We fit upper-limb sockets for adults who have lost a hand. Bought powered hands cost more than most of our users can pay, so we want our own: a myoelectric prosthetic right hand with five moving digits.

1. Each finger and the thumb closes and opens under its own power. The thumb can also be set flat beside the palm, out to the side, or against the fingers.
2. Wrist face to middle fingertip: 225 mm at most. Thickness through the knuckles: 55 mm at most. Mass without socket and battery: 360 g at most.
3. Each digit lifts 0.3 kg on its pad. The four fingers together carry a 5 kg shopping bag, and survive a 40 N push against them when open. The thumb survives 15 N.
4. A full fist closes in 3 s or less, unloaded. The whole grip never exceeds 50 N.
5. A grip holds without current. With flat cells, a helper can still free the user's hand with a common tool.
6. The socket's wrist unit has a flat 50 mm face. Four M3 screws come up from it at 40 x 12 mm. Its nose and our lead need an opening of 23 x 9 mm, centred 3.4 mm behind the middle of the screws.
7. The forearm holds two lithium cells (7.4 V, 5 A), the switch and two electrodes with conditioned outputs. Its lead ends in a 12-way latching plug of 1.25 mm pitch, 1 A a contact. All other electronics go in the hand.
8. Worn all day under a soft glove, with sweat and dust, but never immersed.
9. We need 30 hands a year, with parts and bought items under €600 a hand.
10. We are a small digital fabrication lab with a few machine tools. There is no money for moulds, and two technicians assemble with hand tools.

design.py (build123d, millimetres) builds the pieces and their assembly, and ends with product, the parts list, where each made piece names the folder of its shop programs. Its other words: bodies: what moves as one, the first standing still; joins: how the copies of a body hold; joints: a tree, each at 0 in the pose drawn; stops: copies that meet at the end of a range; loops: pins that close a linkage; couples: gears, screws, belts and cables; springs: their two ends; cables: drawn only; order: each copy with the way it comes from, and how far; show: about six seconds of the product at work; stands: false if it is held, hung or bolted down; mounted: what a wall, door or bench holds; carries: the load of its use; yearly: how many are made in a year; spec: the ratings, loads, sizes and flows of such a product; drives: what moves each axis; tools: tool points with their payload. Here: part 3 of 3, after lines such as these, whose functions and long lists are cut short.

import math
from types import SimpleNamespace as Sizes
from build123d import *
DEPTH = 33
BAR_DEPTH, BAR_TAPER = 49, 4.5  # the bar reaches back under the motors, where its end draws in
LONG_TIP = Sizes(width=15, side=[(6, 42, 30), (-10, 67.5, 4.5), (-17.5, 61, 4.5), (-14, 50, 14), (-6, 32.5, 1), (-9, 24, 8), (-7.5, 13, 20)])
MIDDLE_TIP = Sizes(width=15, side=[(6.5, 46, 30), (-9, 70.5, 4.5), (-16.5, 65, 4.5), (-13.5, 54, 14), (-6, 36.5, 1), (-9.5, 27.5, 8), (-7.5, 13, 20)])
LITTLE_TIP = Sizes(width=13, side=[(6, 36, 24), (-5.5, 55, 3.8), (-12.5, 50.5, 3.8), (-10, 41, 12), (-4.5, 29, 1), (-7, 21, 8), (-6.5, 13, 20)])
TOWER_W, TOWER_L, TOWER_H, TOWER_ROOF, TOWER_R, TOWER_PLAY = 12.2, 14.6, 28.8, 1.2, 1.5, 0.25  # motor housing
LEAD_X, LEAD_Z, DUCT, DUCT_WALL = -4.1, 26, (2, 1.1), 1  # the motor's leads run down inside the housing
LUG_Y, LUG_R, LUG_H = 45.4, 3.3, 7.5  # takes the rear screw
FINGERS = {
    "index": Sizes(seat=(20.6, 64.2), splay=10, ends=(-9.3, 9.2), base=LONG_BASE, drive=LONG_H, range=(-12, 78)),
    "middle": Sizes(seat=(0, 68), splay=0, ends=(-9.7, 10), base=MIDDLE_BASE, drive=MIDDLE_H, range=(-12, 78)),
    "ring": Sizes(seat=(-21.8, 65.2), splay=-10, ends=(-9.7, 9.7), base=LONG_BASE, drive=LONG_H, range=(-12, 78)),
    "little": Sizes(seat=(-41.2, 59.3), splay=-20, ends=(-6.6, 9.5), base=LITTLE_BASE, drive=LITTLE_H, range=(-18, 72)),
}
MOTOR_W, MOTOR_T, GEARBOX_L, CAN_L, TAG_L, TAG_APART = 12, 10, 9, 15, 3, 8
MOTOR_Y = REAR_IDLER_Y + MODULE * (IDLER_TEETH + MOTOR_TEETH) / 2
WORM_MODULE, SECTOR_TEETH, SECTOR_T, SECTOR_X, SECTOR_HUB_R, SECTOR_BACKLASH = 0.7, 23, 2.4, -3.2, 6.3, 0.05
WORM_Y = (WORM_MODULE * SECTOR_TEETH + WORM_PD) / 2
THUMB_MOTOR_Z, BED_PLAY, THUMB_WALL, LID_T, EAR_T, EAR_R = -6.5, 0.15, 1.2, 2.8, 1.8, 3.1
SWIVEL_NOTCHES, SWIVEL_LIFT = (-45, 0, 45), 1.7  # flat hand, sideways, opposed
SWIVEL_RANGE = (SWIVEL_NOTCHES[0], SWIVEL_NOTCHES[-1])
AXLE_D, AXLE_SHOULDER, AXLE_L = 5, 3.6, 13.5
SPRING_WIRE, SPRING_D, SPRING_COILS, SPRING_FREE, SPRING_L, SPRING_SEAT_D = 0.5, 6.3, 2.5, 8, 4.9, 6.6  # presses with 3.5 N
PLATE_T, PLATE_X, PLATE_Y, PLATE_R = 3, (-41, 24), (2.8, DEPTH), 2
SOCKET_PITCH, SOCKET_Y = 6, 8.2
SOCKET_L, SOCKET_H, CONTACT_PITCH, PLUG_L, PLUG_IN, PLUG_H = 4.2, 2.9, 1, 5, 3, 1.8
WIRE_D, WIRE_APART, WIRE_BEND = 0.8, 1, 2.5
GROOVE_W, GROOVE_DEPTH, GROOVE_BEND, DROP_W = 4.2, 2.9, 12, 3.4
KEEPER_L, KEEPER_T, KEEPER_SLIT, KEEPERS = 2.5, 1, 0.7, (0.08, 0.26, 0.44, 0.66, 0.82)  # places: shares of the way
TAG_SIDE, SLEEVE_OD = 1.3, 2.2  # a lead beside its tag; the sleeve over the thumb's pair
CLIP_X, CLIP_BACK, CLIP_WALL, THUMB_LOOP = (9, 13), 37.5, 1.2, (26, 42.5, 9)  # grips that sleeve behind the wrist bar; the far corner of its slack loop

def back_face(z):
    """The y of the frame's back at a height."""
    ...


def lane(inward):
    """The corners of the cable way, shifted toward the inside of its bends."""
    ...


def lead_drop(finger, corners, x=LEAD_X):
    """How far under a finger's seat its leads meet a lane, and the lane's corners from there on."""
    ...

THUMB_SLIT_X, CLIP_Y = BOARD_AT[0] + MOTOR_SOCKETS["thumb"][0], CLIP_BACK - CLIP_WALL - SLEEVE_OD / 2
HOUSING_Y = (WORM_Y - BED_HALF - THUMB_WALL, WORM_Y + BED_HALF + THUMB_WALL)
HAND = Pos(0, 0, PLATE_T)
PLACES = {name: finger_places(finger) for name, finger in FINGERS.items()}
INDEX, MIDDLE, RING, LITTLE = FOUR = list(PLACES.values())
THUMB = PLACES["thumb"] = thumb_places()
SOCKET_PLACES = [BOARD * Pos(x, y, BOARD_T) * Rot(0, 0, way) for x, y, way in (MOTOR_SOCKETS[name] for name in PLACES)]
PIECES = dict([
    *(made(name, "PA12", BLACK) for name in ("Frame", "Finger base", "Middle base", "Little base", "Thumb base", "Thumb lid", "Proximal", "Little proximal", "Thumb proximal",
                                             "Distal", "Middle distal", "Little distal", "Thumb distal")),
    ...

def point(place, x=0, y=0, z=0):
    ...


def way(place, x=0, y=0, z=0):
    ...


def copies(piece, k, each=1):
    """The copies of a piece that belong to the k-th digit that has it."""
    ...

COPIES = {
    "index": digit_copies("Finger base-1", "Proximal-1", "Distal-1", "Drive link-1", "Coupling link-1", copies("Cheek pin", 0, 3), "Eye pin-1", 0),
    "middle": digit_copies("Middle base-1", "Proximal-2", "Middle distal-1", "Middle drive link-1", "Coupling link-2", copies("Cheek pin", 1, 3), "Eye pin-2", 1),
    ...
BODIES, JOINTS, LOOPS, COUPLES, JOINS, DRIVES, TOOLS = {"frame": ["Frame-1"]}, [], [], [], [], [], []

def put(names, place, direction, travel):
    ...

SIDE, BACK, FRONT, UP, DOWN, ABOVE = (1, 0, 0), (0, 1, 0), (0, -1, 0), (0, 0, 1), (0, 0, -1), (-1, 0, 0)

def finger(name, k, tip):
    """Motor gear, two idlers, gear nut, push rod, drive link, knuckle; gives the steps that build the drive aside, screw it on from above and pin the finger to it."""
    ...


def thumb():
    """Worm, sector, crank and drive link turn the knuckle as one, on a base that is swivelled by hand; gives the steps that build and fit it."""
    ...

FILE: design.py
def wrist():
    """The board goes on the wrist plate, and the plate closes the bay and takes the thumb's foot."""
    sockets = copies("Motor socket", 0, 5)
    JOINS.extend([[s, "Board-1", "solder"] for s in [*sockets, "Supply socket-1"]] + [[i, "Frame-1", "press"] for i in WRIST_INSERTS] + [[f"Motor plug-{k}", f"Motor socket-{k}", "press"] for k in range(1, 6)])
    board = [{"put": ["Board-1"]}, put(sockets, HAND, UP, 8), put("Supply socket-1", HAND, DOWN, 8)]
    plate = [{"put": ["Wrist plate-1"]}, {"group": "board", "steps": board}, put("@board", HAND, UP, 8), put(copies("Board screw", 0, 2), HAND, UP, 8),
             *(put(f"Motor plug-{k + 1}", at, SIDE, 6) for k, at in enumerate(SOCKET_PLACES))]
    return [{"group": "controller", "steps": plate}, put("@controller", HAND, DOWN, 10), put(["Upright screw-1", "Cover screw-3", *copies("Foot screw", 0, 2)], HAND, DOWN, 10)]


WRIST_INSERTS = [*copies("Wrist insert", 0, 4), "Upright insert-1", "Cover insert-3"]
STEPS = [finger(name, k, tip) for k, (name, tip) in enumerate(zip(FINGERS, (LONG_TIP, MIDDLE_TIP, LONG_TIP, LITTLE_TIP)))]
ORDER = [{"put": ["Frame-1"]}, put(WRIST_INSERTS, HAND, DOWN, 8), *(step for steps in reversed(STEPS) for step in steps), *thumb(), *wrist()]
KNUCKLES = [f"{name} knuckle" for name in PLACES]


def bent(corners):
    """The points and headings of a wire that runs straight between its corners (x, y, z) or (x, y, z, radius), and round them."""
    places = [Vector(*c[:3]) for c in corners]
    ways = [(b - a).normalized() for a, b in zip(places, places[1:])]
    points = [(places[0], ways[0])]
    for corner, at, before, after in zip(corners[1:], places[1:], ways, ways[1:]):
        reach = max((corner[3] if len(corner) > 3 else WIRE_BEND) * math.tan(math.radians(before.get_angle(after)) / 2), 0.5)
        points += [(at - before * reach, before), (at + after * reach, after)]
    return [*points, (places[-1], ways[-1])]


def fast(body, points):
    return [[body, list(at), list(heading)] for at, heading in points]


def contact(k, side):
    """Where a wire leaves the k-th motor plug."""
    return point(SOCKET_PLACES[k], SOCKET_L / 2 - PLUG_IN + PLUG_L, side * CONTACT_PITCH / 2, SOCKET_H / 2)


def finger_lead(k, side):
    """From the motor's tag down the duct, along bar and upright under the keepers, and through the bay. Each finger has a lane, each pole a layer."""
    on, sizes, inward = FOUR[k].seat, list(FINGERS.values())[k], (1.5 - k) * WIRE_APART
    x, top, duct = LEAD_X - side * WIRE_APART / 2, LEAD_Z - side * 0.7, MOTOR_Y + MOTOR_W / 2 + TOWER_PLAY + DUCT[1] / 2
    y, tag = BAR_DEPTH - (KEEPER_T + GROOVE_DEPTH + side * (WIRE_D + 0.1)) / 2, MOTOR_Y + side * TAG_APART / 2
    drop, (*bar, shoulder, heel, end) = lead_drop(sizes, lane(inward), x)
    px, py, pz = contact(k, side)
    inside = [(-TAG_SIDE, tag, top), *([(x, MOTOR_Y - 1.5, top)] if side < 0 else []), (x, duct, top), (x, duct, LUG_H - 1.7), (x, y, BAR_DEPTH - y - 1.4), (x, y, -drop)]
    groove = [(*point(HAND, c.X, y, c.Y), WIRE_BEND + GROOVE_W / 2 - inward) for c in (*bar, shoulder, shoulder + (heel - shoulder) * 0.2, shoulder + (heel - shoulder) * 0.86, heel)]
    level, set_back = PLATE_T + end.Y, BAR_DEPTH - DEPTH
    flat = bent([*(point(on, *c) for c in inside), *groove, (px - SOCKET_PITCH - 1, y, level), (px, y, max(level, pz)), (px, py + set_back, pz)])
    # The way is laid out level with the bar's back, and then follows the back's slope
    sunk = lambda p: p + Vector(0, back_face(p.Z - PLATE_T) - BAR_DEPTH, 0)
    return fast("frame", [(sunk(at), (sunk(at + heading) - sunk(at - heading)).normalized()) for at, heading in flat])


def thumb_lead(side):
    """From the motor's tag out of the housing, in a sleeved loop that is slack for the swivel, and through the clip to its plug."""
    row, (far, back, high) = side * WIRE_APART / 2, THUMB_LOOP
    px, _, pz = plug = contact(4, side)
    housing = [point(THUMB.knuckle, SECTOR_X - TAG_SIDE, y, THUMB_MOTOR_Z - LEAD_Z + row) for y in (WORM_Y + side * TAG_APART / 2, HOUSING_Y[1] + 0.5)]
    loop = [(far - 7, back + row, high), (far + row, back + row, high), (far + row, CLIP_Y - row, pz), (px, CLIP_Y + row, pz), plug]
    return fast("thumb base", bent(housing)) + fast("frame", bent(loop))


def grip(seconds, *angles, lift=0, swivel=SWIVEL_RANGE[1]):
    return {"move": {"thumb swivel.slide": -lift, "thumb swivel.turn": swivel, **dict(zip(KNUCKLES, angles))}, "seconds": seconds}


product = {
    "name": "Myoelectric prosthetic hand",
    "yearly": 30,
    "pieces": PIECES,
    "bodies": BODIES,
    "joins": JOINS,
    "joints": JOINTS,
    "loops": LOOPS,
    "couples": COUPLES,
    "stops": [*({"joint": "thumb swivel.turn", "at": end, "between": ["Thumb hub-1", "Stop pin-1"]} for end in SWIVEL_RANGE),
              {"joint": "thumb swivel.slide", "at": 0, "between": ["Thumb hub-1", "Thumb axle-1"]}, {"joint": "thumb swivel.slide", "at": -SWIVEL_LIFT, "between": ["Thumb hub-1", "Axle washer-1"]}],
    "springs": [{"copy": "Swivel spring-1", "from": ["thumb base", point(THUMB.hub, 0, 0, AXLE_L - SPRING_L)], "to": ["frame", point(THUMB.hub, 0, 0, AXLE_L)]}],
    "drives": DRIVES,
    "tools": TOOLS,
    "order": ORDER,
    # Rails: VM, 7.4 V and 4.2 A at most, from the socket's two protected lithium cells and its switch, up through the wrist, over five contacts each way of the supply socket and a 5 A fuse;
    # 3.3 V and 30 mA from VM, for controller and bridges. The two electrode signals come over the supply socket's other two contacts.
    # Each of the five motors has a DRV8214 bridge, which limits it to 0.83 A, a plug, and a red and a black wire of AWG 28.
    # The bridge counts the motor's commutation ripples, six to a turn of its armature: that is each digit's position, homed on the open stop at a low current when the hand is switched on.
    # By these counts the controller keeps the digits in their ranges, and lowers the current as a finger closes, so that the whole grip stays under 45 N.
    # Screws and worm hold each digit's bend without current, so there is no brake to feed; the socket's switch cuts the drives.
    # The thumb's notch doesn't hold yet against a pull of more than about 5.4 N along its post: the catch for this is still to come.
    # Without current, the thumb is lifted and swung away, and each finger is wound open with a screwdriver at its motor gear's stub under the bar.
    "cables": [{"d": WIRE_D, "finish": finish, "through": through} for side, finish in ((1, "red rubber"), (-1, "black rubber")) for through in (*(finger_lead(k, side) for k in range(4)), thumb_lead(side))],
    "show": [grip(0.2, lift=SWIVEL_LIFT, swivel=0), grip(0.4, lift=SWIVEL_LIFT), grip(0.2), grip(1.5, 56, 50, 30, 20, 16), grip(0.4, 56, 62, 44, 34, 0), grip(1, 78, 78, 78, 72, 0), grip(2.2, 0, 0, 0, 0, 40)],
    "stands": False,
    "mounted": ["Wrist plate-1"],
    # A grip or push on the fingers and on the thumb, and a 5 kg bag that hangs on the fingers
    "carries": [{"on": [COPIES[name].distal for name in FINGERS], "newtons": 40, "way": list(BACK)}, {"on": [COPIES["thumb"].distal], "newtons": 15, "way": way(THUMB.knuckle, *BACK)},
                {"on": [COPIES[name].distal for name in FINGERS], "newtons": 50, "way": list(UP)}],
    "spec": {"grams": 305, "size": [191, None, 203], "volts": 7.4},
}
